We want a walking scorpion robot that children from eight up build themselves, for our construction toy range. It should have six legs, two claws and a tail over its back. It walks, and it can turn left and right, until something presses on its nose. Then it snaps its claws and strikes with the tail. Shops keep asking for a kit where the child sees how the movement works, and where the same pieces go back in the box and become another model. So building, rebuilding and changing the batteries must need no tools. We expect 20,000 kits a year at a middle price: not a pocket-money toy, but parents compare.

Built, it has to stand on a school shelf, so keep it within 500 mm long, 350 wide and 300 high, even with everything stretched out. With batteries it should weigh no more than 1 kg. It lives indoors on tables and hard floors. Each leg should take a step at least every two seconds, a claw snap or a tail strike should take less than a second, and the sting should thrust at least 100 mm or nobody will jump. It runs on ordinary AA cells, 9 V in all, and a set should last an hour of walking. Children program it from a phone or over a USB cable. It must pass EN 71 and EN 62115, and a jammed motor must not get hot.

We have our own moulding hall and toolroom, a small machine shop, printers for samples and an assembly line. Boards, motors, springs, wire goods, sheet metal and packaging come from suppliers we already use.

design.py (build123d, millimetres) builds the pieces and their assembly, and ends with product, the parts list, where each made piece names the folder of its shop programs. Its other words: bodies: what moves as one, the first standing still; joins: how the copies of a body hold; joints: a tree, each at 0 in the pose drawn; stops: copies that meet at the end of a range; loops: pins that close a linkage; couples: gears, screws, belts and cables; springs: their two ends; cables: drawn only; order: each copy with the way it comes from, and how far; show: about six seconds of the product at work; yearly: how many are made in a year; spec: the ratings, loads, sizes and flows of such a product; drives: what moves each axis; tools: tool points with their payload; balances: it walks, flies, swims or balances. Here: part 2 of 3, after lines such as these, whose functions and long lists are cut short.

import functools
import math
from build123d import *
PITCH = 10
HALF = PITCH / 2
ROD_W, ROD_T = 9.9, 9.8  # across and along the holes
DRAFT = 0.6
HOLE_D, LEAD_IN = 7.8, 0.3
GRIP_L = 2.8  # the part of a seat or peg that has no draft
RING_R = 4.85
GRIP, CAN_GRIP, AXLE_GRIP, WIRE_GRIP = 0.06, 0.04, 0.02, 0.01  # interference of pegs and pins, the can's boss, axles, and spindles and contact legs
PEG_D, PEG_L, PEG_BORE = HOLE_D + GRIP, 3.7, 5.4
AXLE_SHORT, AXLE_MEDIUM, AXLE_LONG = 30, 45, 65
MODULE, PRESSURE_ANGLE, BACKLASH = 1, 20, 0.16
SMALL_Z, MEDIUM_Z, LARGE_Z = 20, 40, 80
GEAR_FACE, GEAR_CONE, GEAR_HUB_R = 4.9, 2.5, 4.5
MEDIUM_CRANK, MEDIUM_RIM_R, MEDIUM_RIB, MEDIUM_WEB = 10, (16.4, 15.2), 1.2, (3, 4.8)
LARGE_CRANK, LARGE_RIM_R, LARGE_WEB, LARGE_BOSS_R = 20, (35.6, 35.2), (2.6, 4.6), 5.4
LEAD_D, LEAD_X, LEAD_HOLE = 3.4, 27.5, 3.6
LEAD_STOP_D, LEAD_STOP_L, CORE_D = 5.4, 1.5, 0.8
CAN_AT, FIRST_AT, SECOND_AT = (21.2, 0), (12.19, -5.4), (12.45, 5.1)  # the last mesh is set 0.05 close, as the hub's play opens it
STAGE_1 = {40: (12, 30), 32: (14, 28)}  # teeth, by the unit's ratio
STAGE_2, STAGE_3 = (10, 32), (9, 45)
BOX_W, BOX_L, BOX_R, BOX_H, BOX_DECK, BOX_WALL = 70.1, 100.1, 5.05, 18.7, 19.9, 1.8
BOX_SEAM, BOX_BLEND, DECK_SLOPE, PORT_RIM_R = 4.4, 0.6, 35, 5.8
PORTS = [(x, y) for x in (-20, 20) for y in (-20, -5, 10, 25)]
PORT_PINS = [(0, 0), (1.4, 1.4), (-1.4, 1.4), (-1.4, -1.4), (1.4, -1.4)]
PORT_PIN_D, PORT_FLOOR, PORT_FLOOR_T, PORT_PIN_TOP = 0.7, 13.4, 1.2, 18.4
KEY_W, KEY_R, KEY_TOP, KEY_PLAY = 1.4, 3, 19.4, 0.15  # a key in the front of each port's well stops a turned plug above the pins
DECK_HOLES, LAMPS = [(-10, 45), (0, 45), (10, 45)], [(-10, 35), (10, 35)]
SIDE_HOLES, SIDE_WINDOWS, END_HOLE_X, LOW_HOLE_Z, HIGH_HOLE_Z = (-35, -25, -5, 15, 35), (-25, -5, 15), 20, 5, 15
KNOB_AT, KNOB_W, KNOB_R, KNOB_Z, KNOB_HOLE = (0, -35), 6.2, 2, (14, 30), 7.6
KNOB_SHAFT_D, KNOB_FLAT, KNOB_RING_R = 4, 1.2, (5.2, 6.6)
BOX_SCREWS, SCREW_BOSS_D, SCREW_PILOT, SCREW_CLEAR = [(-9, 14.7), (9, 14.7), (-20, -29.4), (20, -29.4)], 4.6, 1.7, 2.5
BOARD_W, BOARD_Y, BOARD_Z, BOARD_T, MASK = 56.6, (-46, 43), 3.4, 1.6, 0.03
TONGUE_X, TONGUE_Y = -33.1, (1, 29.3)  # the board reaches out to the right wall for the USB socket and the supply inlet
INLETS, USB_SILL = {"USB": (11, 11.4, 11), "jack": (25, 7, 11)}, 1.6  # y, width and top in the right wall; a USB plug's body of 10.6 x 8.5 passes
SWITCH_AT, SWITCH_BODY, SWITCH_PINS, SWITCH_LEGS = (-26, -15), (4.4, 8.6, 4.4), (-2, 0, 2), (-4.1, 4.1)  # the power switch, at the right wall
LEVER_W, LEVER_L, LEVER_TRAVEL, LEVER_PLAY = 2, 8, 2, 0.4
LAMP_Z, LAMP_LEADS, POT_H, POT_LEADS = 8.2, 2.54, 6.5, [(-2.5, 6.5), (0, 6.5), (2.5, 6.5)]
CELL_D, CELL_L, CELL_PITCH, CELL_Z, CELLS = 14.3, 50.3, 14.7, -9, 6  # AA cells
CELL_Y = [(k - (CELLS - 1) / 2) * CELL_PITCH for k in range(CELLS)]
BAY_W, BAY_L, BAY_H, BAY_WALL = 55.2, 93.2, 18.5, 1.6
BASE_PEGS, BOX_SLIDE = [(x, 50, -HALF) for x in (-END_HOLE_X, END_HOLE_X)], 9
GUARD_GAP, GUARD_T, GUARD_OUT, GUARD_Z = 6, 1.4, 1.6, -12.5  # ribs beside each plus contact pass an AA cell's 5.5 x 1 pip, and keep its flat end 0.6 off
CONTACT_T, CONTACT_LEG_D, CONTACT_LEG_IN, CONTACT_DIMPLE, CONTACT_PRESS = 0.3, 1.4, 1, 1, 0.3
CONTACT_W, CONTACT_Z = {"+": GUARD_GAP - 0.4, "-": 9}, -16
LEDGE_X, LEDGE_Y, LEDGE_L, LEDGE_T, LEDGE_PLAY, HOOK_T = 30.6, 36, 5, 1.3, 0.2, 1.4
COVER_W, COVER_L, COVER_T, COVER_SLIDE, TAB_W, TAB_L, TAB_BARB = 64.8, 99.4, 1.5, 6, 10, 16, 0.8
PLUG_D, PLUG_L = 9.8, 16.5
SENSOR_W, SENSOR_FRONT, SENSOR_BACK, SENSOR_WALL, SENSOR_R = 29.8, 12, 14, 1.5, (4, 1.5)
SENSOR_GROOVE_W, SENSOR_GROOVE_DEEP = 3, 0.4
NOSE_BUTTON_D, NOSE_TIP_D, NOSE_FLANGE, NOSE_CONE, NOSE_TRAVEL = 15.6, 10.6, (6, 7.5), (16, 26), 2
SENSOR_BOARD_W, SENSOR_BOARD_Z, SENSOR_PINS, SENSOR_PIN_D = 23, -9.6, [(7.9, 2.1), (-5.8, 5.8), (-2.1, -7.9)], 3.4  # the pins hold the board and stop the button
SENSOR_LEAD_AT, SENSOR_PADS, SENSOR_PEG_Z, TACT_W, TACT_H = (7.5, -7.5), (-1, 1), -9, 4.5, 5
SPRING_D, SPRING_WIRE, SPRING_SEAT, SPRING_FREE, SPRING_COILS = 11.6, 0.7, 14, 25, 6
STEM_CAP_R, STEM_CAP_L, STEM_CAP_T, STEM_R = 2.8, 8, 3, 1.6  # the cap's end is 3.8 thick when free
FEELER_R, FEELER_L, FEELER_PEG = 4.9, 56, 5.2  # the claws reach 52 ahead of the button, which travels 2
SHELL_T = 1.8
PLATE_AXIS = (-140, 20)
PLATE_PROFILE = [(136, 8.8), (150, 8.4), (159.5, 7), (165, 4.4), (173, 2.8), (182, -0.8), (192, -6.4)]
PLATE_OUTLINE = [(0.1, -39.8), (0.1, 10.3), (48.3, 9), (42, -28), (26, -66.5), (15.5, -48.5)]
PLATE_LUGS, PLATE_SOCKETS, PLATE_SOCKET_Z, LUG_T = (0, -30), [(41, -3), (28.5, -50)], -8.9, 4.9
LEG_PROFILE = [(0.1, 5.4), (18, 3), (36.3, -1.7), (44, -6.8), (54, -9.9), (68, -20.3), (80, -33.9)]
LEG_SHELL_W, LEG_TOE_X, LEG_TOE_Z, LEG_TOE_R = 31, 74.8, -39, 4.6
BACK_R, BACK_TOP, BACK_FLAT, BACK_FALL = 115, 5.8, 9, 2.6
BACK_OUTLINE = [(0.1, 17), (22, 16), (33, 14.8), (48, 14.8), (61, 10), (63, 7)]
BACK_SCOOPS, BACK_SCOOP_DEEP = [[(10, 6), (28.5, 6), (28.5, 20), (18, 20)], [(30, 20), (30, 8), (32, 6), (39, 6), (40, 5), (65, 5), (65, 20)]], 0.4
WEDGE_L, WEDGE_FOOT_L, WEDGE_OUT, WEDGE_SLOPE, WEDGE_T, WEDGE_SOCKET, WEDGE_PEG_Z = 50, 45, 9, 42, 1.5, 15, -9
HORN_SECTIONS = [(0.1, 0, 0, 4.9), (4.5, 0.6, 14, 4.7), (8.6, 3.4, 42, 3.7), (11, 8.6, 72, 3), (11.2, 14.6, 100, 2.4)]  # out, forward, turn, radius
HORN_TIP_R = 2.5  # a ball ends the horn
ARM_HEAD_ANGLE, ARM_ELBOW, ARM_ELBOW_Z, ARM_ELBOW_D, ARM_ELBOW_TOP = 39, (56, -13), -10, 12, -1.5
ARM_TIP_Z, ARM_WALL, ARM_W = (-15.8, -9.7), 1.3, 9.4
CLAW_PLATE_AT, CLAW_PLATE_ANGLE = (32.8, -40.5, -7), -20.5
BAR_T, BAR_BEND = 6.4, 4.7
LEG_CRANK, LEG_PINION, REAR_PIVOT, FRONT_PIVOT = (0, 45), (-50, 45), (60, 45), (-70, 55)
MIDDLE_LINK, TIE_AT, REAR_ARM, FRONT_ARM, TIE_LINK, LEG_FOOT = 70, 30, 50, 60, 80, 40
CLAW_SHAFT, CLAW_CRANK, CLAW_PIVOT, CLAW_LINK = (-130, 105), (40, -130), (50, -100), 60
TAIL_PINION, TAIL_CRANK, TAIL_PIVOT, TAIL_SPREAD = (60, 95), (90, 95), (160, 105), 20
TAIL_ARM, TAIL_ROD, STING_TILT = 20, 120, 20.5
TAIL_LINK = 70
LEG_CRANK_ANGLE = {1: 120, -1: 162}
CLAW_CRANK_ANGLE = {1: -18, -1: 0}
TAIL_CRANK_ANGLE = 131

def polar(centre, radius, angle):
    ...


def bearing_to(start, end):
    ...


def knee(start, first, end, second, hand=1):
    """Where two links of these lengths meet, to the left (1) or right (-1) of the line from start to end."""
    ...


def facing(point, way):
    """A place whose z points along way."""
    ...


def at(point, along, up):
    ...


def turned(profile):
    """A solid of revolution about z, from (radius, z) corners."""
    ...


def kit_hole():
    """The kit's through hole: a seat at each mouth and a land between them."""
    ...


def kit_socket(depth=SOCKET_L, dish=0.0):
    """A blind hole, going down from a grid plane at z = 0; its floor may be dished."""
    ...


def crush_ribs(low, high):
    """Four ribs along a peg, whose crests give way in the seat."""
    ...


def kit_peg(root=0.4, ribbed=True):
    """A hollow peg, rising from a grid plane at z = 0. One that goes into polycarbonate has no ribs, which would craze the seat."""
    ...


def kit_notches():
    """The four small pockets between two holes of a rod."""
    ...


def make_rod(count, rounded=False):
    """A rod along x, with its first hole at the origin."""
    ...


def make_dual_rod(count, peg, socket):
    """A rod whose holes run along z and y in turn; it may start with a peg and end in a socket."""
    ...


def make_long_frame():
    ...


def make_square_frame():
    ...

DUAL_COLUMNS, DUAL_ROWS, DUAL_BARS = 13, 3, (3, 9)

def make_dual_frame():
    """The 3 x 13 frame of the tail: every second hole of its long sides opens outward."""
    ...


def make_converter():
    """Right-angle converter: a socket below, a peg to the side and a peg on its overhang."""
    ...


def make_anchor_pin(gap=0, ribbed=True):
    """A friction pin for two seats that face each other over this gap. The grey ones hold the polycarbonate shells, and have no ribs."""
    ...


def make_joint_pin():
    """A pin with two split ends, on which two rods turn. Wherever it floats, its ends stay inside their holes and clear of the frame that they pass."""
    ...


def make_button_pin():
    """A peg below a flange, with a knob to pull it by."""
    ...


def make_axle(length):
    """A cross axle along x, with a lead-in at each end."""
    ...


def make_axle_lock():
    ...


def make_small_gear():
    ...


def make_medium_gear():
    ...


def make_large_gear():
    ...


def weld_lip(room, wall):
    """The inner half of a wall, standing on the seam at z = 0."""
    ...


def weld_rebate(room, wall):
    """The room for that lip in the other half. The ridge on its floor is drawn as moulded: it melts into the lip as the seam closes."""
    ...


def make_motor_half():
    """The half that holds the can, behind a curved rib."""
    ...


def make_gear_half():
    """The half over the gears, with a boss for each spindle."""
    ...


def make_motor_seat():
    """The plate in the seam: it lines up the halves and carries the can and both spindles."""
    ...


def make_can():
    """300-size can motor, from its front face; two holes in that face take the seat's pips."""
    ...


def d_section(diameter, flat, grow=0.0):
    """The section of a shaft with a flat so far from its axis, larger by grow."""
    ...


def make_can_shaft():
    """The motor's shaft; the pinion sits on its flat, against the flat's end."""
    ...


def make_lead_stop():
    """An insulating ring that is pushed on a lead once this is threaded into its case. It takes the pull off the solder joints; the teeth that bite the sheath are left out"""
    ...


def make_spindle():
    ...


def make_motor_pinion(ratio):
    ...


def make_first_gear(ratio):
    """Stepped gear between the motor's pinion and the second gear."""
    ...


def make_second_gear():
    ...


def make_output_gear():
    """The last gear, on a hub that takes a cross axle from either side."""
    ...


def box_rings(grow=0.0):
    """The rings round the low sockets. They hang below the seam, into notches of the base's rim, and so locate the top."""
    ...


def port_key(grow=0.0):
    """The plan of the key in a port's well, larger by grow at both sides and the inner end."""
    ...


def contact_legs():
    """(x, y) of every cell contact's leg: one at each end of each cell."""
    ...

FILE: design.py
def make_controller_base():
    """The floor of the controller, with the cell bay hanging under it."""
    with BuildPart() as base:
        with BuildSketch():
            RectangleRounded(BOX_W - 0.2, BOX_L - 0.2, BOX_R)
        extrude(amount=-BAY_WALL)
        with BuildSketch(Plane.XY.offset(-BAY_WALL)):
            RectangleRounded(BAY_W + 2 * BAY_WALL + 0.4, BAY_L + 2 * BAY_WALL + 0.2, 2.6)
        extrude(amount=BAY_WALL - BAY_H, taper=DRAFT)
        with BuildSketch(Plane.XY.offset(-BAY_H)):  # ledges for the cover's hooks
            with GridLocations(0, 2 * LEDGE_Y, 1, 2):
                Rectangle(2 * LEDGE_X, LEDGE_L)
        extrude(amount=LEDGE_T)
        with BuildSketch(Plane.XZ.offset((0.3 - BOX_L) / 2)):  # two pegs on pads plug into the bulkhead
            with Locations(*[(x, z) for x, _, z in BASE_PEGS]):
                Circle(RING_R - 0.1)
                Rectangle(2 * RING_R - 0.2, 4, align=(Align.CENTER, Align.MIN))
        extrude(amount=(BOX_L - BAY_L) / 2 - 1)
        with Locations(*[facing(point, (0, 1, 0)) for point in BASE_PEGS]):
            add(kit_peg())
            Cone(PEG_BORE / 2 - 0.03, PEG_BORE / 2, BAY_WALL, align=(Align.CENTER, Align.CENTER, Align.MAX), mode=Mode.SUBTRACT)
        with BuildSketch(Plane.XY.offset(-BAY_WALL)):
            RectangleRounded(BAY_W, BAY_L, 1)
        extrude(amount=BAY_WALL - BAY_H, taper=-DRAFT, mode=Mode.SUBTRACT)
        with BuildSketch(Plane.XY.offset(-BAY_WALL)):  # ribs between the cells
            with Locations(*[(0, y + CELL_PITCH / 2) for y in CELL_Y[:-1]]):
                Rectangle(PITCH, 1.2)
        extrude(amount=-4.6, taper=DRAFT)
        with BuildSketch(Plane.XY.offset(-BAY_WALL)):  # guards against a reversed cell
            with Locations(*[((-1) ** k * BAY_W / 2, y) for k, y in enumerate(CELL_Y)]):
                with GridLocations(0, GUARD_GAP + GUARD_T, 1, 2):
                    Rectangle(2 * GUARD_OUT, GUARD_T)
        extrude(amount=GUARD_Z + BAY_WALL, taper=DRAFT)
        with BuildSketch():  # stand-offs for the board
            with Locations(*BOX_SCREWS):
                Circle(SCREW_BOSS_D / 2 + 0.5)
        extrude(amount=BOARD_Z, taper=DRAFT)
        with BuildPart():  # the rim, up to the seam
            with BuildSketch():
                RectangleRounded(BOX_W - 0.2, BOX_L - 0.2, BOX_R)
            extrude(amount=BOX_SEAM, taper=DRAFT)
            with BuildSketch():
                RectangleRounded(BOX_W - 2 * BOX_WALL, BOX_L - 2 * BOX_WALL, BOX_R - BOX_WALL)
            extrude(amount=BOX_SEAM, taper=-DRAFT, mode=Mode.SUBTRACT)
            add(box_rings(0.1), mode=Mode.SUBTRACT)
            with Locations((-BOX_W / 2, INLETS["USB"][0], USB_SILL)):
                Box(PITCH, INLETS["USB"][1], PITCH, align=(Align.CENTER, Align.CENTER, Align.MIN), mode=Mode.SUBTRACT)
        with BuildSketch(Plane.XY.offset(-BAY_WALL)):
            with Locations(*BOX_SCREWS):
                Circle(SCREW_CLEAR / 2)
            with Locations(*contact_legs()):
                Circle((CONTACT_LEG_D - WIRE_GRIP) / 2)
        extrude(amount=BAY_WALL + BOARD_Z, mode=Mode.SUBTRACT)
    return base.part


def cover_windows():
    """The room under each hook's lip, open through the cover so that the mould needs no slide."""
    with BuildPart() as windows:
        with BuildSketch(Plane.XY.offset(LEDGE_T + LEDGE_PLAY)):
            with GridLocations(2 * (LEDGE_X + LEDGE_PLAY) - 1.6, 2 * LEDGE_Y, 2, 2):
                Rectangle(1.6, LEDGE_L + 0.4)
        extrude(amount=-LEDGE_T - LEDGE_PLAY - COVER_T, taper=-2 * DRAFT)
    return windows.part


def make_battery_cover():
    """Clear cover that slides rearward onto the bay's ledges until its tab clicks behind the rear wall; a thumb on the tab's rib frees it."""
    wall_x, wall_y, end = BAY_W / 2 + BAY_WALL + 0.25, BAY_L / 2 + BAY_WALL + 0.1, COVER_L / 2
    hook_out = LEDGE_X + LEDGE_PLAY + HOOK_T
    with BuildPart() as cover:
        with BuildSketch():
            RectangleRounded(COVER_W, COVER_L, 2.6)
            with GridLocations(TAB_W + 1, 0, 2, 1):
                with Locations((0, end)):
                    SlotOverall(2 * TAB_L, 1, rotation=90, mode=Mode.SUBTRACT)
        extrude(amount=-COVER_T)
        with BuildSketch():  # hooks, and a stop against the front wall
            with GridLocations(wall_x + hook_out, 2 * LEDGE_Y, 2, 2):
                Rectangle(hook_out - wall_x, LEDGE_L)
            with Locations((0, -wall_y)):
                Rectangle(2 * PITCH, 1.3, align=(Align.CENTER, Align.MAX))
        extrude(amount=2 * LEDGE_T + LEDGE_PLAY, taper=DRAFT)
        add(cover_windows(), mode=Mode.SUBTRACT)
        with BuildSketch(Plane.YZ):
            Polygon((wall_y, 0), (end, 0), (wall_y + 0.35, TAB_BARB), align=None)
            Polygon((wall_y - 1.5, -COVER_T), (wall_y - 1.3, -COVER_T - 2), (wall_y - 0.2, -COVER_T - 2), (wall_y, -COVER_T), align=None)
        extrude(amount=TAB_W / 2 - 0.5, both=True)
        with BuildSketch():  # ribs under the cells
            with GridLocations(3 * PITCH, 0, 2, 1):
                Rectangle(1.2, 2 * CELL_Y[-1] + HALF)
        extrude(amount=BAY_H + CELL_Z - CELL_D / 2 - 0.2)
    return cover.part


def make_contact(poles, leg):
    """A contact plate on the bay's wall at x = 0, with barbed legs: a dimple for each plus pole, a conical spring for each minus pole."""
    places, r = [(k - (len(poles) - 1) / 2) * CELL_PITCH for k in range(len(poles))], CONTACT_LEG_D / 2
    high, reach = -BAY_WALL, BAY_W - CELL_L - CONTACT_DIMPLE + CONTACT_PRESS
    dimple = [(0, CONTACT_DIMPLE - CONTACT_T), (1.4, CONTACT_DIMPLE - CONTACT_T), (2.1, 0.1), (2.5, 0.1), (1.6, CONTACT_DIMPLE), (0, CONTACT_DIMPLE)]
    spring = [(3.4, 0.1), (3.9, 0.1), (2.2, reach), (1.7, reach)]  # 8 long when free; drawn as its envelope, pressed by the cell
    with BuildPart() as contact:
        with BuildSketch(Plane.YZ):  # a tongue for each pole, and a bridge under the guards
            for pole, y in zip(poles, places):
                with Locations((y, CONTACT_Z)):
                    Rectangle(CONTACT_W[pole], high - CONTACT_Z, align=(Align.CENTER, Align.MIN))
            with Locations((0, CONTACT_Z)):
                Rectangle(places[-1] - places[0] + 1, GUARD_Z - 0.4 - CONTACT_Z, align=(Align.CENTER, Align.MIN))
        extrude(amount=CONTACT_T)
        for pole, y in zip(poles, places):
            with Locations(facing((0, y, CELL_Z), (1, 0, 0))):
                Cylinder(2.1, 1, mode=Mode.SUBTRACT)
                add(turned(dimple if pole == "+" else spring))
            with Locations((0, y, high)):
                Box(CONTACT_LEG_IN + r + 0.2, 3, CONTACT_T, align=(Align.MIN, Align.CENTER, Align.MAX))
            with Locations((CONTACT_LEG_IN, y, 0)):
                add(turned([(0, high), (r, high), (r, 0), (r + 0.1, 0), (r, 0.6), (r, leg), (0, leg)]))
    return contact.part


def make_switch():
    """Right-angle slide switch, standing on the board with its lever toward -x."""
    with BuildPart() as switch:
        Box(*SWITCH_BODY, align=(Align.CENTER, Align.CENTER, Align.MIN))
        with Locations((0, 0, SWITCH_BODY[2] / 2)):
            Box(SWITCH_BODY[0], LEVER_W + LEVER_TRAVEL, LEVER_W + 0.04, align=(Align.MAX, Align.CENTER, Align.CENTER), mode=Mode.SUBTRACT)
        with Locations(*[(0, y) for y in SWITCH_PINS + SWITCH_LEGS]):
            Box(0.7, 0.4, BOARD_T + 1, align=(Align.CENTER, Align.CENTER, Align.MAX))
    return switch.part


def make_switch_lever():
    """The switch's lever, switched on."""
    with BuildPart() as lever:
        with Locations((0, LEVER_TRAVEL / 2, SWITCH_BODY[2] / 2)):
            Box(SWITCH_BODY[0] / 2 + LEVER_L, LEVER_W, LEVER_W, align=(Align.MAX, Align.CENTER, Align.CENTER))
        chamfer(lever.faces().sort_by(Axis.X)[0].edges(), 0.3)
    return lever.part


def make_cell():
    with BuildPart() as cell:
        Cylinder(CELL_D / 2, CELL_L - 1.2, align=(Align.CENTER, Align.CENTER, Align.MIN))
        chamfer(cell.edges().filter_by(GeomType.CIRCLE), 0.4)
        Cylinder(2.55, CELL_L, align=(Align.CENTER, Align.CENTER, Align.MIN))
    return cell.part


def make_screw():
    """Tapping screw 2.2 x 13."""
    with BuildPart() as screw:
        add(turned([(0, -13), (0.2, -13), (1.1, -11.2), (1.1, 0), (2.1, 0), (2.1, 1.05), (1.4, 1.8), (0, 1.8)]))
        with Locations(Location((0, 0, 1.8)), Location((0, 0, 1.8), (0, 0, 90))):
            Box(2.2, 0.5, 2, mode=Mode.SUBTRACT)
    return screw.part


def main_board_outline():
    w, (front, rear), (start, end) = BOARD_W / 2, BOARD_Y, TONGUE_Y
    return [(-w, rear), (-w, end), (TONGUE_X, end), (TONGUE_X, start), (-w, start), (-w, front), (w, front), (w, rear)]


CELL_TERMINALS = [(BAY_W / 2 - CONTACT_LEG_IN, CELL_Y[0]), (BAY_W / 2 - CONTACT_LEG_IN, CELL_Y[-1])]  # plus, minus
LEAD_DRILL, LEG_DRILL, TERMINAL_DRILL = 0.9, 1.5, 1.6


def make_main_board():
    with BuildPart() as board:
        with BuildSketch():
            Polygon(*main_board_outline(), align=None)
            with Locations(*BOX_SCREWS):
                Circle(SCREW_CLEAR / 2 + 0.1, mode=Mode.SUBTRACT)
            with Locations(*[(x + a, y + b) for x, y in PORTS for a, b in PORT_PINS], *[(x + way * LAMP_LEADS / 2, y) for x, y in LAMPS for way in (-1, 1)], *[(KNOB_AT[0] + a, KNOB_AT[1] + b) for a, b in POT_LEADS]):
                Circle(LEAD_DRILL / 2, mode=Mode.SUBTRACT)
            for places, drill in ((SWITCH_PINS, LEAD_DRILL), (SWITCH_LEGS, LEG_DRILL)):
                with Locations(*[(SWITCH_AT[0], SWITCH_AT[1] + y) for y in places]):
                    Circle(drill / 2, mode=Mode.SUBTRACT)
            with Locations(*CELL_TERMINALS):
                Circle(TERMINAL_DRILL / 2, mode=Mode.SUBTRACT)
        extrude(amount=BOARD_T)
    return board.part


def make_port():
    """Five-pin socket insert, standing on the board."""
    board_top = BOARD_Z + BOARD_T
    with BuildPart() as port:
        Cylinder(3.4, PORT_FLOOR - PORT_FLOOR_T - board_top - 0.1, align=(Align.CENTER, Align.CENTER, Align.MIN))
        with BuildSketch(Plane.XY.offset(-BOARD_T - 1)):
            with Locations(*PORT_PINS):
                Circle(PORT_PIN_D / 2)
        extrude(amount=PORT_PIN_TOP - BOARD_Z + 1)
    return port.part


def make_lamp():
    """5 mm LED, from its flange."""
    with BuildPart() as lamp:
        Cylinder(2.5, 8.6, align=(Align.CENTER, Align.CENTER, Align.MIN))
        fillet(lamp.edges().sort_by(Axis.Z)[-1], 2.45)
        Cylinder(2.9, 1, align=(Align.CENTER, Align.CENTER, Align.MIN))
        with GridLocations(LAMP_LEADS, 0, 2, 1):
            Box(0.5, 0.5, 4, align=(Align.CENTER, Align.CENTER, Align.MAX))
    return lamp.part


def knob_flat(grow=0.0):
    return d_section(KNOB_SHAFT_D, KNOB_FLAT, grow)


def make_pot():
    """9 mm potentiometer, standing on the board."""
    with BuildPart() as pot:
        Box(9.8, 9.8, POT_H, align=(Align.CENTER, Align.CENTER, Align.MIN))
        with Locations((0, 6, 0)):
            Box(7, 2.6, 2, align=(Align.CENTER, Align.CENTER, Align.MIN))
        with Locations(*POT_LEADS):
            Cylinder(PORT_PIN_D / 2, BOARD_T + 1, align=(Align.CENTER, Align.CENTER, Align.MAX))
        with Locations((0, 0, 1)):
            Cylinder(KNOB_SHAFT_D / 2 + 0.02, POT_H, align=(Align.CENTER, Align.CENTER, Align.MIN), mode=Mode.SUBTRACT)
    return pot.part


def make_pot_shaft():
    shoulder = KNOB_Z[0] - BOARD_Z - BOARD_T
    with BuildPart() as shaft:
        with BuildSketch(Plane.XY.offset(1)):
            Circle(KNOB_SHAFT_D / 2)
        extrude(amount=shoulder - 1)
        extrude(Pos(0, 0, shoulder) * knob_flat(), amount=6)
    return shaft.part


def make_knob():
    height = KNOB_Z[1] - KNOB_Z[0]
    with BuildPart() as knob:
        for level, lean in ((0, 0), (height, height * math.tan(math.radians(DRAFT)))):
            with BuildSketch(Plane.XY.offset(level)):
                RectangleRounded(KNOB_W - 2 * lean, KNOB_W - 2 * lean, KNOB_R - lean)
        loft()
        fillet(knob.edges().group_by(Axis.Z)[-1], 1.2)
        extrude(knob_flat(-GRIP), amount=6, mode=Mode.SUBTRACT)
        loft([Pos(0, 0, 6) * knob_flat(-GRIP), Pos(0, 0, height - 1.6) * knob_flat(-0.3)], ruled=True, mode=Mode.SUBTRACT)
    return knob.part


def make_plug():
    """A lead's moulded plug, from its shoulder, with a way for the port's key."""
    with BuildPart() as plug:
        Cylinder(PLUG_D / 2, PLUG_L, align=(Align.CENTER, Align.CENTER, Align.MIN))
        fillet(plug.edges().sort_by(Axis.Z)[-1], 1.2)
        add(turned([(0, 0), (PEG_D / 2, 0), (PEG_D / 2, -GRIP_L), (PEG_D / 2 - 0.2, PORT_FLOOR + 0.5 - BOX_DECK), (0, PORT_FLOOR + 0.5 - BOX_DECK)]))
        add(crush_ribs(0.1 - GRIP_L, 0))
        extrude(port_key(KEY_PLAY), amount=-PITCH, mode=Mode.SUBTRACT)
        with Locations(*PORT_PINS):
            Cylinder(PORT_PIN_D / 2, BOX_DECK - PORT_FLOOR, align=(Align.CENTER, Align.CENTER, Align.MAX), mode=Mode.SUBTRACT)
        with Locations((0, 0, PLUG_L)):
            Cylinder(LEAD_HOLE / 2 + 0.2, 3, mode=Mode.SUBTRACT)
    return plug.part


# Touch sensor

SENSOR_ROOM = (SENSOR_W - 2 * SENSOR_WALL, SENSOR_W - 2 * SENSOR_WALL, SENSOR_R[0] - SENSOR_WALL)


def sensor_room(depth):
    with BuildPart() as room:
        with BuildSketch():
            RectangleRounded(*SENSOR_ROOM)
        extrude(amount=depth - math.copysign(SENSOR_WALL, depth), taper=DRAFT)
    return room.part


def make_sensor_front():
    bore = NOSE_BUTTON_D / 2 + 0.15
    with BuildPart() as front:
        with BuildSketch():
            RectangleRounded(SENSOR_W, SENSOR_W, SENSOR_R[0])
        extrude(amount=SENSOR_FRONT, taper=DRAFT)
        fillet(front.edges().group_by(Axis.Z)[-1], 1.8)
        add(sensor_room(SENSOR_FRONT), mode=Mode.SUBTRACT)
        add(weld_rebate(SENSOR_ROOM, SENSOR_WALL), mode=Mode.SUBTRACT)
        add(turned([(0, NOSE_FLANGE[1]), (bore + 1.2, NOSE_FLANGE[1]), (bore + 1.3, SENSOR_FRONT - 1), (bore + 1.2, SENSOR_FRONT + 1), (0, SENSOR_FRONT + 1)]))
        Cylinder(bore, 3 * SENSOR_FRONT, mode=Mode.SUBTRACT)
    return front.part


def make_sensor_back():
    floor = SENSOR_WALL - SENSOR_BACK
    with BuildPart() as back:
        with BuildSketch():
            RectangleRounded(SENSOR_W, SENSOR_W, SENSOR_R[1])
            with GridLocations(SENSOR_W, 0, 2, 1):
                Rectangle(2 * SENSOR_GROOVE_DEEP, SENSOR_GROOVE_W, mode=Mode.SUBTRACT)
        extrude(amount=-SENSOR_BACK, taper=DRAFT)
        with Locations(*[facing((x, -3 * HALF, SENSOR_PEG_Z), (0, -1, 0)) for x in (-PITCH, PITCH)]):
            add(kit_peg(1.2))
        add(sensor_room(-SENSOR_BACK), mode=Mode.SUBTRACT)
        add(weld_lip(SENSOR_ROOM, SENSOR_WALL))
        with BuildSketch(Plane.XY.offset(floor)):  # posts and pins for the board
            with Locations(*SENSOR_PINS, (0, 0)):
                Circle(SENSOR_PIN_D / 2 + 1)
            with Locations(SENSOR_LEAD_AT):  # a well for the lead's stop
                Circle(LEAD_STOP_D / 2 + 1.3)
                Circle(LEAD_STOP_D / 2 + 0.1, mode=Mode.SUBTRACT)
        extrude(amount=SENSOR_BOARD_Z - floor, taper=DRAFT)
        with Locations(*[(x, y, SENSOR_BOARD_Z) for x, y in SENSOR_PINS]):
            Cylinder((SENSOR_PIN_D + GRIP) / 2, BOARD_T + 0.8, align=(Align.CENTER, Align.CENTER, Align.MIN))
            Cone(SENSOR_PIN_D / 2 - 0.05, SENSOR_PIN_D / 2 - 0.2, NOSE_FLANGE[0] - NOSE_TRAVEL - SENSOR_BOARD_Z, align=(Align.CENTER, Align.CENTER, Align.MIN))  # up to the pressed button's flange
        with Locations((*SENSOR_LEAD_AT, floor)):
            Cylinder(LEAD_HOLE / 2, 4 * SENSOR_WALL, mode=Mode.SUBTRACT)
    return back.part


NOSE_STEM_Z = SENSOR_BOARD_Z + BOARD_T + TACT_H + NOSE_TRAVEL


def make_nose_button():
    """The plunger: a cone with a socket in front, a flange, a seat for the spring and a stem to the switch."""
    r, seat, floor = NOSE_BUTTON_D / 2, SPRING_D / 2 + 0.25, NOSE_CONE[1] - 5.5
    with BuildPart() as button:
        with BuildSketch(Plane.XZ):
            Polygon((0, NOSE_STEM_Z + STEM_CAP_T), (STEM_R, NOSE_STEM_Z + STEM_CAP_T), (STEM_R + 0.2, floor - 1.6), (seat - 1.4, floor - 1.6), (seat - 1.2, SPRING_SEAT), (seat, SPRING_SEAT), (seat + 0.1, NOSE_FLANGE[0]), (r + 1, NOSE_FLANGE[0]), (r + 1, NOSE_FLANGE[1]),
                    (r, NOSE_FLANGE[1]), (r - 0.08, NOSE_CONE[0]), (NOSE_TIP_D / 2, NOSE_CONE[1]), (HOLE_D / 2, NOSE_CONE[1]), (HOLE_D / 2, NOSE_CONE[1] - GRIP_L), (HOLE_D / 2 - 0.06, floor), (0, floor), align=None)
        revolve(axis=Axis.Z)
    return button.part


def make_stem_cap():
    """Soft cap on the button's stem, from its end. It gives before the switch does, and is drawn as pressed."""
    return turned([(0, 0), (STEM_CAP_R, 0), (STEM_CAP_R, STEM_CAP_L), (STEM_R, STEM_CAP_L), (STEM_R, STEM_CAP_T), (0, STEM_CAP_T)])


def make_feeler():
    """A blunt rod that brings the nose ahead of the claws, from the button's tip. Its peg fills the button's socket, against the long lever."""
    with BuildPart() as feeler:
        Cylinder(FEELER_R, FEELER_L, align=(Align.CENTER, Align.CENTER, Align.MIN))
        fillet(feeler.edges().sort_by(Axis.Z)[-1], FEELER_R - 0.1)
        add(turned([(0, 0), (PEG_D / 2, 0), (PEG_D / 2, -GRIP_L), (PEG_D / 2 - 0.1, 0.4 - FEELER_PEG), (PEG_D / 2 - 0.4, -FEELER_PEG), (0, -FEELER_PEG)]))
        add(crush_ribs(0.1 - GRIP_L, 0))
        add(turned([(0, -FEELER_PEG - 1), (PEG_BORE / 2, -FEELER_PEG - 1), (PEG_BORE / 2 - 0.6, FEELER_L - 5), (0, FEELER_L - 5)]), mode=Mode.SUBTRACT)
    return feeler.part


SPRING_FITTED = SPRING_SEAT - SENSOR_BOARD_Z - BOARD_T


def make_spring():
    with BuildPart() as spring:
        with BuildSketch():
            Circle(SPRING_D / 2)
            Circle(SPRING_D / 2 - SPRING_WIRE, mode=Mode.SUBTRACT)
        extrude(amount=SPRING_FITTED)
    return spring.part


def make_sensor_board():
    with BuildPart() as board:
        with BuildSketch():
            Rectangle(SENSOR_BOARD_W, SENSOR_BOARD_W)
            with Locations(*SENSOR_PINS):
                Circle(SENSOR_PIN_D / 2, mode=Mode.SUBTRACT)
        extrude(amount=BOARD_T)
    return board.part


def make_tact_switch():
    """The touch switch, with its button as it stands when pressed"""
    with BuildPart() as switch:
        Box(TACT_W, TACT_W, 3.5, align=(Align.CENTER, Align.CENTER, Align.MIN))
        Cylinder(1.25, TACT_H, align=(Align.CENTER, Align.CENTER, Align.MIN))
    return switch.part


# Shells


def arcs(points):
    """Arcs through a run of points, three at a time."""
    return [Edge.make_three_point_arc(*points[k : k + 3]) for k in range(0, len(points) - 2, 2)]


def closed(edges, *corners):
    """The face that these edges and then straight lines through the corners enclose."""
    run = [edges[-1] @ 1, *corners, edges[0] @ 0]
    return Face(Wire(edges + [Edge.make_line(a, b) for a, b in zip(run, run[1:])]))


def under_plate(drop, floor=-40):
    """All that lies under the plate's outer face, lowered by drop."""
    points = [(r, 0, z - drop) for r, z in PLATE_PROFILE]
    section = closed(arcs(points), (240, 0, points[-1][2]), (240, 0, floor), (100, 0, floor), (100, 0, points[0][2]))
    return Location((*PLATE_AXIS, 0), (0, 0, -60)) * Solid.revolve(section, 90, Axis.Z)


def lug(rise):
    """A lug on the plane x = 0, still without its kit seat along x, reaching up to a shell."""
    with BuildPart() as piece:
        with BuildSketch(Plane.YZ.offset(0.1)):
            Circle(RING_R + 0.1)
            Polygon((-RING_R - 0.1, 0), (RING_R + 0.1, 0), (RING_R + 0.3, rise), (-RING_R - 0.3, rise), align=None)
        extrude(amount=LUG_T + 0.5)
        split(bisect_by=Plane(origin=(LUG_T + 0.1, 0, 0), z_dir=(-1, 0, math.tan(math.radians(1)))), keep=Keep.TOP)
    return piece.part


def lug_hole():
    return facing((0, 0, 0), (-1, 0, 0)) * kit_socket(LUG_T + 0.6)


def make_left_plate():
    """The claw and sting plate: two lugs under its inner edge, two sockets under its outer one."""
    with BuildPart() as plate:
        with Locations(*[(0, y) for y in PLATE_LUGS]):
            add(lug(PITCH))
            add(lug_hole(), mode=Mode.SUBTRACT)
        with Locations(*[(x, y, PLATE_SOCKET_Z) for x, y in PLATE_SOCKETS]):
            add(turned([(HOLE_D / 2 + 0.2, 0), (RING_R + 0.1, 0), (RING_R + 0.45, 15), (HOLE_D / 2 - 0.45, 15), (HOLE_D / 2, LEAD_IN + GRIP_L), (HOLE_D / 2, LEAD_IN)]))
        add(under_plate(SHELL_T / 2), mode=Mode.INTERSECT)
        with BuildPart():
            with BuildSketch(Plane.XY.offset(-2 * PITCH)):
                with BuildLine():
                    Polyline(*PLATE_OUTLINE[:3])
                    ThreePointArc(*PLATE_OUTLINE[2:5])
                    ThreePointArc(*PLATE_OUTLINE[4:], PLATE_OUTLINE[0])
                make_face()
            extrude(amount=4 * PITCH)
            add(under_plate(0), mode=Mode.INTERSECT)
            add(under_plate(SHELL_T, -45), mode=Mode.SUBTRACT)
    return plate.part


def make_right_plate():
    with BuildPart() as plate:
        add(make_left_plate())
        mirror(about=Plane.YZ, mode=Mode.REPLACE)
    return plate.part

def under_leg_shell(drop, width, reach=0.0):
    """All that lies under the leg shell's outer face, lowered by drop; the steep end is lowered more, so the wall stays even."""
    points = [(x, -width / 2, z - drop * k) for (x, z), k in zip(LEG_PROFILE, (1, 1.02, 1.08, 1.1, 1.1, 1.35, 1.6))]
    (x0, y, z0), (x1, _, z1) = points[0], points[-1]
    corners = [(x1 + reach, y, z1)] * bool(reach) + [(x1 + reach, y, -70 - drop), (x0 - reach, y, -70 - drop)] + [(x0 - reach, y, z0)] * bool(reach)
    return Solid.extrude(closed(arcs(points), *corners), (0, width, 0))


def make_leg_shell():
    """The see-through leg: two lugs at its root and two hollow pegs as toes."""
    with BuildPart() as shell:
        with Locations((0, -PITCH), (0, PITCH)):
            add(lug(PITCH))
        with Locations(*[(LEG_TOE_X, y, LEG_TOE_Z) for y in (-PITCH, PITCH)]):
            add(turned([(PEG_BORE / 2, 0), (PEG_D / 2 - 0.15, 0), (PEG_D / 2, 1.4), (PEG_D / 2, 1.4 + GRIP_L), (LEG_TOE_R, 1.4 + GRIP_L), (LEG_TOE_R + 0.4, 20), (PEG_BORE / 2 - 0.5, 20)]))
        add(under_leg_shell(SHELL_T / 2, 2 * LEG_SHELL_W, PITCH), mode=Mode.INTERSECT)
        with BuildPart():
            add(under_leg_shell(0, LEG_SHELL_W))
            add(under_leg_shell(SHELL_T, 2 * LEG_SHELL_W, PITCH), mode=Mode.SUBTRACT)
        with Locations((0, -PITCH), (0, PITCH)):
            add(lug_hole(), mode=Mode.SUBTRACT)
    return shell.part


def under_back_plate(drop):
    """All that lies under the back plate's outer face, lowered by drop: a flat crown between two facets, bent along x."""
    top, fall = BACK_TOP - drop, BACK_FALL * (40 - BACK_FLAT) / (BACK_OUTLINE[0][1] - BACK_FLAT)
    section = Face(Wire.make_polygon([(0, -40, top - fall), (0, -BACK_FLAT, top), (0, BACK_FLAT, top), (0, 40, top - fall), (0, 40, -70 - drop), (0, -40, -70 - drop)]))
    axis = Axis((0, 0, BACK_TOP - BACK_R), (0, 1, 0))
    return Solid.revolve(section, 100, axis).rotate(axis, -30)


def make_back_plate():
    with BuildPart() as plate:
        with Locations((0, -PITCH), (0, PITCH)):
            add(lug(PITCH))
        add(under_back_plate(SHELL_T / 2), mode=Mode.INTERSECT)
        with BuildPart():
            with BuildSketch(Plane.XY.offset(-3 * PITCH)):
                Polygon(*[(x, -y) for x, y in BACK_OUTLINE], *BACK_OUTLINE[::-1], align=None)
            extrude(amount=5 * PITCH)
            add(under_back_plate(0), mode=Mode.INTERSECT)
            add(under_back_plate(SHELL_T), mode=Mode.SUBTRACT)
        with BuildPart(mode=Mode.SUBTRACT):  # shallow scoops beside the keel
            with BuildSketch(Plane.XY.offset(-3 * PITCH)):
                for corners in BACK_SCOOPS:
                    Polygon(*corners, align=None)
                mirror(about=Plane.XZ)
            extrude(amount=5 * PITCH, dir=(0, 0, 1))
            add(under_back_plate(BACK_SCOOP_DEEP), mode=Mode.SUBTRACT)
        with Locations((0, -PITCH), (0, PITCH)):
            add(lug_hole(), mode=Mode.SUBTRACT)
    return plate.part


WEDGE_PEG_X = math.hypot(3 * PITCH, PITCH) / 2


def wedge_plane(below=0.0):
    """The sloping inner face of the sting wedge, or a plane so far under it."""
    slope = math.radians(WEDGE_SLOPE)
    return Plane(origin=(0, WEDGE_OUT, 0), x_dir=(1, 0, 0), z_dir=(0, -math.sin(slope), math.cos(slope))).offset(-below)


def make_wedge():
    """A sloping side plate with two upright sockets on ribs; two pegs at its foot plug into the sting frame."""
    run = (WEDGE_OUT + HALF - 0.1) / math.cos(math.radians(WEDGE_SLOPE))
    sockets, pegs = [(-WEDGE_SOCKET, 0), (WEDGE_SOCKET, 0)], (-WEDGE_PEG_X, WEDGE_PEG_X)
    with BuildPart() as wedge:
        with BuildSketch():
            with Locations(*sockets):
                Circle(RING_R - 0.05)
                with GridLocations(2 * RING_R - 1.2, 0, 2, 1):
                    Rectangle(1.1, WEDGE_OUT, align=(Align.CENTER, Align.MIN))
        extrude(amount=-1.6 * PITCH, taper=-0.5)
        with BuildSketch(Plane.XY.offset(WEDGE_PEG_Z + 4.6)):  # pads behind the pegs
            with Locations(*[(x, -HALF / 2) for x in pegs]):
                Rectangle(PITCH + 1.6, HALF - 0.5)
        extrude(amount=-PITCH, taper=-0.5)
        with BuildSketch():
            with Locations(*sockets):
                Circle(HOLE_D / 2)
        extrude(amount=-1.6 * PITCH, taper=DRAFT, mode=Mode.SUBTRACT)
        split(bisect_by=wedge_plane(WEDGE_T / 2), keep=Keep.TOP)
        with BuildSketch(wedge_plane()):
            Polygon((-WEDGE_L / 2, 0), (-WEDGE_L / 2, -3.5), (-WEDGE_FOOT_L / 2, -run), (WEDGE_FOOT_L / 2, -run), (WEDGE_L / 2, -3.5), (WEDGE_L / 2, 0), align=None)
        extrude(amount=WEDGE_T / math.cos(math.radians(WEDGE_SLOPE)), dir=(0, 0, -1))
        with Locations(*[facing((x, -HALF, WEDGE_PEG_Z), (0, -1, 0)) for x in pegs]):
            add(kit_peg(0.9))
    return wedge.part


def make_horn():
    """A blunt horn on a peg along -x; it curls toward -y."""
    with BuildPart() as horn:
        for out, forward, turn, radius in HORN_SECTIONS:
            way = polar((0, 0), 1, -turn)
            with BuildSketch(Plane(origin=(out, -forward, 0), x_dir=(0, 0, 1), z_dir=(*way, 0))):
                Circle(radius)
        loft()
        with Locations((HORN_SECTIONS[-1][0], -HORN_SECTIONS[-1][1])):
            Sphere(HORN_TIP_R)
        with Locations(facing((0, 0, 0), (-1, 0, 0))):
            add(kit_peg())
        with Locations(facing((0, 0, 0), (1, 0, 0))):  # cored from the peg
            add(turned([(0, 0), (PEG_BORE / 2, 0), (PEG_BORE / 2 - 0.3, 6), (1.2, 8), (0, 8)]), mode=Mode.SUBTRACT)
    return horn.part


# Claw


def on_claw_plate(x, y):
    """A point of the left plate, in the arm's plan."""
    return polar(CLAW_PLATE_AT[:2], math.hypot(x, y), bearing_to((0, 0), (x, y)) + CLAW_PLATE_ANGLE)


BAR_ENDS = [on_claw_plate(*socket) for socket in PLATE_SOCKETS]
BAR_MIDDLE = tuple((a + b) / 2 for a, b in zip(*BAR_ENDS))
BAR_ANGLE, BAR_HALF = bearing_to(*BAR_ENDS[::-1]), math.dist(*BAR_ENDS) / 2
ARM_TIP = polar(BAR_MIDDLE, BAR_BEND - 1, BAR_ANGLE + 90)
ARM_ROOT = polar((0, 0), 1.35 * PITCH, ARM_HEAD_ANGLE)


def arm_beams():
    """Start and end of the upper arm and the forearm: plan point, underside, top."""
    elbow = (ARM_ELBOW, ARM_ELBOW_Z - 4.6, ARM_ELBOW_TOP - 1.2)
    return [((ARM_ROOT, -3.6, 4.6), elbow), (elbow, (polar(ARM_TIP, HALF, BAR_ANGLE), ARM_TIP_Z[0] + 0.3, ARM_TIP_Z[1] - 0.3))]


def beam(start, end, inset=0.0, lift=0.0, trim=(0, 0)):
    """A sloping beam with drafted sides; inset and lifted, it is the channel in that beam."""
    angle, length, wires = bearing_to(start[0], end[0]), math.dist(start[0], end[0]), []
    for run in (trim[0], length - trim[1]):
        low, high = (a + (b - a) * run / length for a, b in zip(start[1:], end[1:]))
        centre, half, lean = polar(start[0], run, angle), ARM_W / 2 - inset, 0.15 if inset else -0.15
        wires.append(Wire.make_polygon([(*polar(centre, w, angle + 90), z) for w, z in ((-half, low + lift), (half, low + lift), (half + lean, high + lift), (-half - lean, high + lift))]))
    return Solid.make_loft(wires, ruled=True)


def arm_holes():
    """Plan point and height of the land of each through hole in the claw arm."""
    return [(polar((0, 0), k * PITCH, ARM_HEAD_ANGLE), 0) for k in range(3)] + [(ARM_ELBOW, ARM_ELBOW_Z)]


def make_left_arm():
    """The gripper arm: a three-hole head, two open channels with an elbow boss between them, and a tip with two sockets."""
    with BuildPart() as arm:
        for start, end in arm_beams():
            add(beam(start, end))
        for start, end in arm_beams():
            add(beam(start, end, ARM_WALL, ARM_WALL + 0.3), mode=Mode.SUBTRACT)
        with BuildSketch(Plane.XY.offset(-ROD_T / 2)):
            with Locations(polar((0, 0), PITCH, ARM_HEAD_ANGLE)):
                SlotCenterToCenter(2 * PITCH, ROD_W + 0.2, rotation=ARM_HEAD_ANGLE)
        extrude(amount=ROD_T, taper=DRAFT)
        with BuildSketch(Plane.XY.offset(ARM_ELBOW_Z - ROD_T / 2)):
            with Locations(ARM_ELBOW):
                Circle(ARM_ELBOW_D / 2)
        extrude(amount=ARM_ELBOW_TOP - ARM_ELBOW_Z + ROD_T / 2, taper=DRAFT)
        with BuildSketch(Plane.XY.offset(ARM_TIP_Z[0])):
            with Locations(ARM_TIP):
                SlotCenterToCenter(PITCH, ROD_W + 0.3, rotation=BAR_ANGLE)
        extrude(amount=ARM_TIP_Z[1] - ARM_TIP_Z[0], taper=DRAFT)
        with Locations(*[(*at, z) for at, z in arm_holes()]):
            add(kit_hole(), mode=Mode.SUBTRACT)
        with Locations((*ARM_ELBOW, ARM_ELBOW_Z + HALF - 0.2)):
            Cone(HOLE_D / 2 + 0.5, HOLE_D / 2 + 0.7, HALF, align=(Align.CENTER, Align.CENTER, Align.MIN), mode=Mode.SUBTRACT)
        with Locations(*[Location((*polar((0, 0), k * PITCH, ARM_HEAD_ANGLE), 0), (0, 0, ARM_HEAD_ANGLE)) for k in (0.5, 1.5)]):
            add(kit_notches(), mode=Mode.SUBTRACT)
        with Locations(*[facing((*polar(ARM_TIP, way * HALF, BAR_ANGLE), ARM_TIP_Z[0] - 0.1), (0, 0, -1)) for way in (-1, 1)]):
            add(kit_socket(4.6), mode=Mode.SUBTRACT)
    return arm.part


def make_right_arm():
    with BuildPart() as arm:
        add(make_left_arm())
        mirror(about=Plane.YZ, mode=Mode.REPLACE)
    return arm.part


def make_claw_bar():
    """A bent bar under the claw plate, from its top: two pegs for the plate, two for the arm, and a socket under the bend."""
    bend, ends = (0, BAR_BEND), [(-BAR_HALF, 0), (BAR_HALF, 0)]
    with BuildPart() as bar:
        with BuildSketch(Plane.XY.offset(-0.1)):
            for end in ends:
                with Locations(tuple((a + b) / 2 for a, b in zip(bend, end))):
                    SlotCenterToCenter(math.dist(bend, end), ROD_W + 0.6, rotation=bearing_to(bend, end))
        extrude(amount=-BAR_T, taper=DRAFT)
        for end in ends:  # cored from below
            with BuildSketch(Plane.XY.offset(-1.9)):
                with Locations(polar(end, (math.dist(bend, end) - 9) / 2, bearing_to(end, bend))):
                    SlotCenterToCenter(math.dist(bend, end) - 9, ROD_W - 3, rotation=bearing_to(bend, end))
            extrude(amount=-BAR_T, taper=-DRAFT, mode=Mode.SUBTRACT)
        with Locations((*bend, -BAR_T - 0.1)):
            add(turned([(0, 0), (HOLE_D / 2, 0), (HOLE_D / 2, GRIP_L), (HOLE_D / 2 - 0.1, PEG_L + 0.6), (0, PEG_L + 0.6)]), mode=Mode.SUBTRACT)
        with Locations(*ends):
            add(kit_peg(ribbed=False))
        with Locations((-HALF, BAR_BEND - 1), (HALF, BAR_BEND - 1)):
            add(kit_peg())
    return bar.part


# Where everything stands. Side 1 is the robot's left (+x) and takes the first copy number of each pair, side -1 its right.

SIDES, SIDE_NAME, N = (1, -1), {1: "left", -1: "right"}, {1: 1, -1: 2}
LEFT, RIGHT, REAR, FRONT, UP, DOWN = (1, 0, 0), (-1, 0, 0), (0, 1, 0), (0, -1, 0), (0, 0, 1), (0, 0, -1)
OUT = {1: LEFT, -1: RIGHT}
FRAME_X, GEAR_X, MIDDLE_X, TIE_X = 40, 50, 60, 70  # the layers of a flank
SILL_Z, DECK_Z, ROOF_Z = 45, 85, 105
FRONT_Y, BULKHEAD_Y, REAR_Y = -80, 40, 80
MOTOR_X, RAIL_X, POST_X, BRACE_Z, LINK_Z = 20, 20, 30, 65, 65
REST_Y = -20  # the controller's middle lies on two rods in the side frames' cross bars
BOX_AT, SENSOR_AT, CROWN_Z = Location((0, -15, 90)), Location(Plane((0, -139, 65), LEFT, FRONT)), 125
SKIN = HALF - ROD_T / 2


def crosswise(x, point, angle, side=1):
    """A piece whose z points out to that side, turned by angle from the rear toward the top."""
    return at((x, *point), (0, *polar((0, 0), 1, angle)), OUT[side])


def axle_at(place):
    """A cross axle that lies along the z of this place."""
    return place * Rotation(0, -90, 0)


def upright(side, point, z, angle, up=UP):
    """A piece on an upright axis; point and angle are those of the left side."""
    a, b = polar((0, 0), 1, angle)
    return at((side * point[0], point[1], z), (side * a, b, 0), up)


def meshed(driver_angle, driver_teeth, teeth, line):
    """The angle of a gear that lies in direction line from its mate."""
    return line + 180 + 180 / teeth - (driver_angle - line) * driver_teeth / teeth


def leg_joints(angle):
    """Crank pin, top of the middle leg, and both ends of the tie rod at this crank angle."""
    pin = polar(LEG_CRANK, LARGE_CRANK, angle)
    top = knee(pin, MIDDLE_LINK, REAR_PIVOT, REAR_ARM)
    tie = polar(pin, TIE_AT, bearing_to(pin, top))
    return pin, top, tie, knee(FRONT_PIVOT, FRONT_ARM, tie, TIE_LINK)


def claw_joints(angle):
    """Crank pin and elbow pin of the left claw at this crank angle."""
    pin = polar(CLAW_CRANK, MEDIUM_CRANK, angle)
    return pin, knee(pin, CLAW_LINK, CLAW_PIVOT, math.hypot(*ARM_ELBOW), -1)


def tail_joints(angle):
    """Crank pin and the link's pin on the front tail rod at this crank angle."""
    pin = polar(TAIL_CRANK, MEDIUM_CRANK, angle)
    return pin, knee(pin, TAIL_LINK, TAIL_PIVOT, TAIL_ARM)


CRANK_PIN, LEG_TOP, TIE_REAR, TIE_FRONT = ({s: leg_joints(LEG_CRANK_ANGLE[s])[k] for s in SIDES} for k in range(4))
CLAW_PIN, ELBOW = ({s: claw_joints(CLAW_CRANK_ANGLE[s])[k] for s in SIDES} for k in range(2))
TAIL_PIN, TAIL_KNEE = tail_joints(TAIL_CRANK_ANGLE)
TAIL_ANGLE = bearing_to(TAIL_PIVOT, TAIL_KNEE)
TAIL_BACK_PIVOT = (TAIL_PIVOT[0] + TAIL_SPREAD, TAIL_PIVOT[1])
STING_PIVOT, STING_BACK_PIVOT = polar(TAIL_PIVOT, TAIL_ROD, TAIL_ANGLE), polar(TAIL_BACK_PIVOT, TAIL_ROD, TAIL_ANGLE)
STING = (STING_BACK_PIVOT[0] - (DUAL_COLUMNS - 1) * PITCH, STING_BACK_PIVOT[1])
STING_LUG = (STING[0] + 4 * PITCH, STING[1] + 2 * PITCH)
BOOM = (TAIL_PINION[0], DECK_Z)

# Motor units: left legs, right legs, claws, tail. Each has its place, turn, the side of its can, its ratio and the angle of its output.
WALK_ANGLE = {s: meshed(LEG_CRANK_ANGLE[s], LARGE_Z, SMALL_Z, 180) for s in SIDES}
CLAW_SHAFT_ANGLE, TAIL_PINION_ANGLE = 180 / SMALL_Z, meshed(TAIL_CRANK_ANGLE, MEDIUM_Z, SMALL_Z, 180)
UNIT_NAMES = ("left walk", "right walk", "claw", "tail")
UNITS = [(s * MOTOR_X, LEG_PINION, 0, -1, 40, WALK_ANGLE[s]) for s in SIDES]  # their leads leave downward, clear of the cell bay
UNITS += [(0, CLAW_SHAFT, 0, 1, 32, CLAW_SHAFT_ANGLE), (-MOTOR_X, TAIL_PINION, -90, 1, 32, TAIL_PINION_ANGLE)]
UNIT_AT = [crosswise(*unit[:4]) for unit in UNITS]
UNIT_SIDE, UNIT_RATIO = ([unit[k] for unit in UNITS] for k in (3, 4))
UNIT_PINION = ["Pinion 12-1", "Pinion 12-2", "Pinion 14-1", "Pinion 14-2"]
UNIT_FIRST = ["First gear 30-1", "First gear 30-2", "First gear 28-1", "First gear 28-2"]


def gear_train(k):
    """Places of output gear, second gear, first gear and pinion in a motor unit, their teeth in mesh."""
    _, _, turn, side, ratio, angle = UNITS[k]
    output = side * (angle - turn)
    second = meshed(output, STAGE_3[1], STAGE_3[0], bearing_to((0, 0), SECOND_AT))
    first = meshed(second, STAGE_2[1], STAGE_2[0], bearing_to(SECOND_AT, FIRST_AT))
    pinion = meshed(first, STAGE_1[ratio][1], STAGE_1[ratio][0], bearing_to(FIRST_AT, CAN_AT))
    return [UNIT_AT[k] * Location((*point, 0), (0, 0, a)) for point, a in (((0, 0), output), (SECOND_AT, second), (FIRST_AT, first), (CAN_AT, pinion))]


def leg_rod(side, x, pivot, toward):
    """An eleven-hole leg, from its foot through its fifth or fourth hole."""
    angle = bearing_to(pivot, toward)
    return crosswise(side * x, polar(pivot, -(LEG_FOOT - PITCH * (pivot == CRANK_PIN[side])), angle), angle)


def arm_at(side):
    turn = bearing_to(CLAW_PIVOT, ELBOW[side]) - bearing_to((0, 0), ARM_ELBOW)
    return Location((side * CLAW_PIVOT[0], CLAW_PIVOT[1], DECK_Z + PITCH), (0, 0, side * turn))


def claw_plate_at(side):
    x, y, z = CLAW_PLATE_AT
    return arm_at(side) * Location((side * x, y, z), (0, 0, side * CLAW_PLATE_ANGLE))


def claw_bar_at(side):
    return arm_at(side) * upright(side, BAR_MIDDLE, ARM_TIP_Z[0] - SKIN, BAR_ANGLE) * Rotation(0, 0, 90 - 90 * side)


def sting_plate_at(side):
    return Location((side * HALF, *STING_LUG), (STING_TILT, 0, 0))


def wedge_at(side):
    tilt = bearing_to((0, 0), (3, 1))
    y, z = polar((STING[0] + 4.5 * PITCH, STING[1] + 1.5 * PITCH), -WEDGE_PEG_Z, tilt + 90)
    return at((side * PITCH, y, z), (0, *polar((0, 0), -side, tilt)), (0, *polar((0, 0), 1, tilt + 90)))


def leg_shell_at(side):
    angle = bearing_to(TIE_FRONT[side], TIE_REAR[side])
    return at((side * (TIE_X + HALF), *polar(TIE_FRONT[side], 3 * PITCH, angle)), OUT[side], (0, *polar((0, 0), 1, angle + 90)))


def link_point(side, distance):
    return polar(CLAW_PIN[side], distance, bearing_to(CLAW_PIN[side], ELBOW[side]))


def point_of(place, *point):
    return tuple((place * Location(point)).position)


def mirrored(side, point, z):
    return side * point[0], point[1], z


def back(way):
    return tuple(-v for v in way)


# Pins: (point on the grid plane between two pieces, the way from the first to the second, first, second)
ANCHORS = [
    *[((x, BULKHEAD_Y - HALF, ROOF_Z - PITCH), FRONT, "Square frame-1", "Controller top-1") for x in (-END_HOLE_X, END_HOLE_X)],
    *[((0, BULKHEAD_Y + HALF, z), REAR, "Square frame-1", "Five-hole dual rod-1") for z in (BRACE_Z, ROOF_Z)],
    ((FRAME_X - HALF, BULKHEAD_Y, DECK_Z), LEFT, "Five-hole rod-5", "Long frame-1"),
    ((-POST_X + HALF, BULKHEAD_Y, BRACE_Z), RIGHT, "Square frame-1", "Five-hole rod-6"),
    *[((HALF - FRAME_X, BULKHEAD_Y, z), RIGHT, "Five-hole rod-6", "Long frame-2") for z in (SILL_Z, DECK_Z)],
    ((FRAME_X - HALF, BOOM[0], DECK_Z), RIGHT, "Long frame-1", "Three-hole cross rod-1"),
    *[((s * (FRAME_X - HALF), y, SILL_Z), OUT[-s], f"Long frame-{N[s]}", f"Five-hole rod-{2 + N[s]}") for s in SIDES for y in (-PITCH, 2 * PITCH)],
    *[((s * (FRAME_X + HALF), FRONT_PIVOT[0], z), OUT[s], f"Long frame-{N[s]}", f"Five-hole rod-{N[s]}") for s in SIDES for z in (BRACE_Z, DECK_Z)],
    *[((s * FRAME_X, REAR_Y - HALF, SILL_Z), REAR, f"Long frame-{N[s]}", "Nine-hole rod-4") for s in SIDES],
    *[((s * PITCH, FRONT_Y - HALF, BRACE_Z), FRONT, f"Square frame-{1 + N[s]}", "Nine-hole rod-5") for s in SIDES],
    *[((s * x, FRONT_Y - HALF, DECK_Z), FRONT, f"Square frame-{1 + N[s]}", f"Square frame-{3 + N[s]}") for s in SIDES for x in (PITCH, CLAW_PIVOT[0])],
    *[((s * (RAIL_X + HALF), FRONT_Y - PITCH, ROOF_Z), OUT[s], f"Seven-hole rounded rod-{N[s]}", f"Three-hole dual rod-{N[s]}") for s in SIDES],
    *[(mirrored(s, link_point(s, CLAW_LINK - d), LINK_Z + HALF), UP, f"Seven-hole rounded rod-{2 + N[s]}", f"Three-hole rounded rod-{N[s]}") for s in SIDES for d in (PITCH, 2 * PITCH)],
]
GREY_ANCHORS = [
    *[(point_of(leg_shell_at(s), 0, y, 0), OUT[s], f"Nine-hole rod-{N[s]}", f"Leg shell-{N[s]}") for s in SIDES for y in (-PITCH, PITCH)],
    *[((x, FRONT_Y + HALF, CROWN_Z), REAR, "Five-hole dual rod-2", "Back plate-1") for x in (-PITCH, PITCH)],
    *[((x, REAR_Y + HALF, SILL_Z), REAR, "Nine-hole rod-4", "Back plate-2") for x in (-PITCH, PITCH)],
    *[((s * HALF, *STING_LUG), OUT[s], "Dual frame-2", f"{SIDE_NAME[s].title()} sting plate-1") for s in SIDES],
]
BLACK_ANCHORS = [((FRAME_X - HALF, BULKHEAD_Y, ROOF_Z), LEFT, "Five-hole rod-5", None), ((-END_HOLE_X - HALF, BULKHEAD_Y, ROOF_Z), RIGHT, "Square frame-1", None)]
JOINT_PINS = [
    *[pin for s in SIDES for x, side in [(s * (MIDDLE_X - HALF), SIDE_NAME[s])] for pin in (
        ((s * (GEAR_X - HALF), *REAR_PIVOT), OUT[s], f"Long frame-{N[s]}", f"Eleven-hole rod-{4 + N[s]}"),
        ((x, *FRONT_PIVOT), OUT[s], f"Five-hole rod-{N[s]}", f"Eleven-hole rod-{N[s]}"),
        ((x, *CRANK_PIN[s]), OUT[s], f"Large gear-{N[s]}", f"Eleven-hole rod-{2 + N[s]}"),
        ((x, *LEG_TOP[s]), OUT[s], f"Eleven-hole rod-{4 + N[s]}", f"Eleven-hole rod-{2 + N[s]}"),
        ((s * (TIE_X - HALF), *TIE_REAR[s]), OUT[s], f"Eleven-hole rod-{2 + N[s]}", f"Nine-hole rod-{N[s]}"),
        ((s * (TIE_X - HALF), *TIE_FRONT[s]), OUT[s], f"Eleven-hole rod-{N[s]}", f"Nine-hole rod-{N[s]}"),
        (mirrored(s, CLAW_PIN[s], LINK_Z + HALF), DOWN, f"Medium gear-{N[s]}", f"Seven-hole rounded rod-{2 + N[s]}"),
        (mirrored(s, ELBOW[s], DECK_Z - HALF), UP, f"Three-hole rounded rod-{N[s]}", f"{side.title()} claw arm-1"),
        (mirrored(s, CLAW_PIVOT, DECK_Z + HALF), UP, f"Square frame-{3 + N[s]}", f"{side.title()} claw arm-1"))],
    ((HALF, *TAIL_PIVOT), LEFT, "Dual frame-1", "Fifteen-hole dual rod-1"),
    ((HALF, *STING_PIVOT), RIGHT, "Fifteen-hole dual rod-1", "Dual frame-2"),
    ((-HALF, *TAIL_BACK_PIVOT), RIGHT, "Dual frame-1", "Fifteen-hole dual rod-2"),
    ((-HALF, *STING_BACK_PIVOT), RIGHT, "Dual frame-2", "Fifteen-hole dual rod-2"),
    ((PITCH + HALF, *TAIL_KNEE), LEFT, "Fifteen-hole dual rod-1", "Nine-hole rod-3"),
]
PIN_KINDS = {"Anchor pin": ANCHORS, "Grey anchor pin": GREY_ANCHORS, "Black anchor pin": BLACK_ANCHORS, "Joint pin": JOINT_PINS}
PINS = [(f"{kind}-{k + 1}", *pin) for kind, pins in PIN_KINDS.items() for k, pin in enumerate(pins)]
TAIL_LINK_AT = crosswise(2 * PITCH, TAIL_PIN, bearing_to(TAIL_PIN, TAIL_KNEE))
PLUGGED = [0, 1, 2, 3, 5]  # the ports that hold a plug: four motors and the touch sensor
LINKED = {-1: (0, 2, 4), 1: (1, 3)}  # the first cell of each link contact, by wall

if __name__ == "__main__":
    long_frame, square_frame, dual_frame = make_long_frame(), make_square_frame(), make_dual_frame()
    rod_5, rod_9, rod_11, rounded_3, rounded_7 = make_rod(5), make_rod(9), make_rod(11), make_rod(3, True), make_rod(7, True)
    dual_3, dual_5, dual_15 = make_dual_rod(3, True, True), make_dual_rod(5, True, False), make_dual_rod(15, False, True)
    converter, anchor_pin, plain_pin, joint_pin, button_pin = make_converter(), make_anchor_pin(), make_anchor_pin(ribbed=False), make_joint_pin(), make_button_pin()
    short_axle, medium_axle, axle_lock = make_axle(AXLE_SHORT), make_axle(AXLE_MEDIUM), make_axle_lock()
    small_gear, medium_gear, large_gear = make_small_gear(), make_medium_gear(), make_large_gear()
    motor_half, gear_half, motor_seat, can, can_shaft, spindle = make_motor_half(), make_gear_half(), make_motor_seat(), make_can(), make_can_shaft(), make_spindle()
    output_gear, second_gear, first_30, first_28, pinion_12, pinion_14 = make_output_gear(), make_second_gear(), make_first_gear(40), make_first_gear(32), make_motor_pinion(40), make_motor_pinion(32)
    left_plate, right_plate, leg_shell, back_plate, wedge, horn, claw_bar = make_left_plate(), make_right_plate(), make_leg_shell(), make_back_plate(), make_wedge(), make_horn(), make_claw_bar()
    cell, screw, port, lamp, plug = make_cell(), make_screw(), make_port(), make_lamp(), make_plug()
    left_link, right_link, solder_leg, lead_stop = make_contact("+-", 1), make_contact("-+", 1), BOARD_Z + BOARD_T + 1, make_lead_stop()
    trains, on_board = [gear_train(k) for k in range(len(UNITS))], BOX_AT * Location((0, 0, BOARD_Z + BOARD_T))
    gear_in, bevel_in = GEAR_X - ROD_T / 2, SMALL_Z * MODULE / 2 + GEAR_FACE

    assembly = Compound(children=[
        # Trunk
        *[at((s * FRAME_X, FRONT_PIVOT[0], SILL_Z), REAR, LEFT) * long_frame for s in SIDES],  # Long frame
        at((END_HOLE_X, BULKHEAD_Y, BRACE_Z), RIGHT, REAR) * square_frame,  # Square frame-1
        *[at((s * 30 - 20, FRONT_Y, DECK_Z), DOWN, FRONT) * square_frame for s in SIDES],  # Square frame
        *[at((s * 30 + 20, CLAW_CRANK[1], DECK_Z), REAR, UP) * square_frame for s in SIDES],  # Square frame
        at((-2 * PITCH, FRONT_Y - PITCH, SILL_Z), FRONT, UP) * square_frame,  # Square frame-6
        *[crosswise(s * GEAR_X, (FRONT_PIVOT[0], SILL_Z), 90) * rod_5 for s in SIDES],  # Five-hole rod
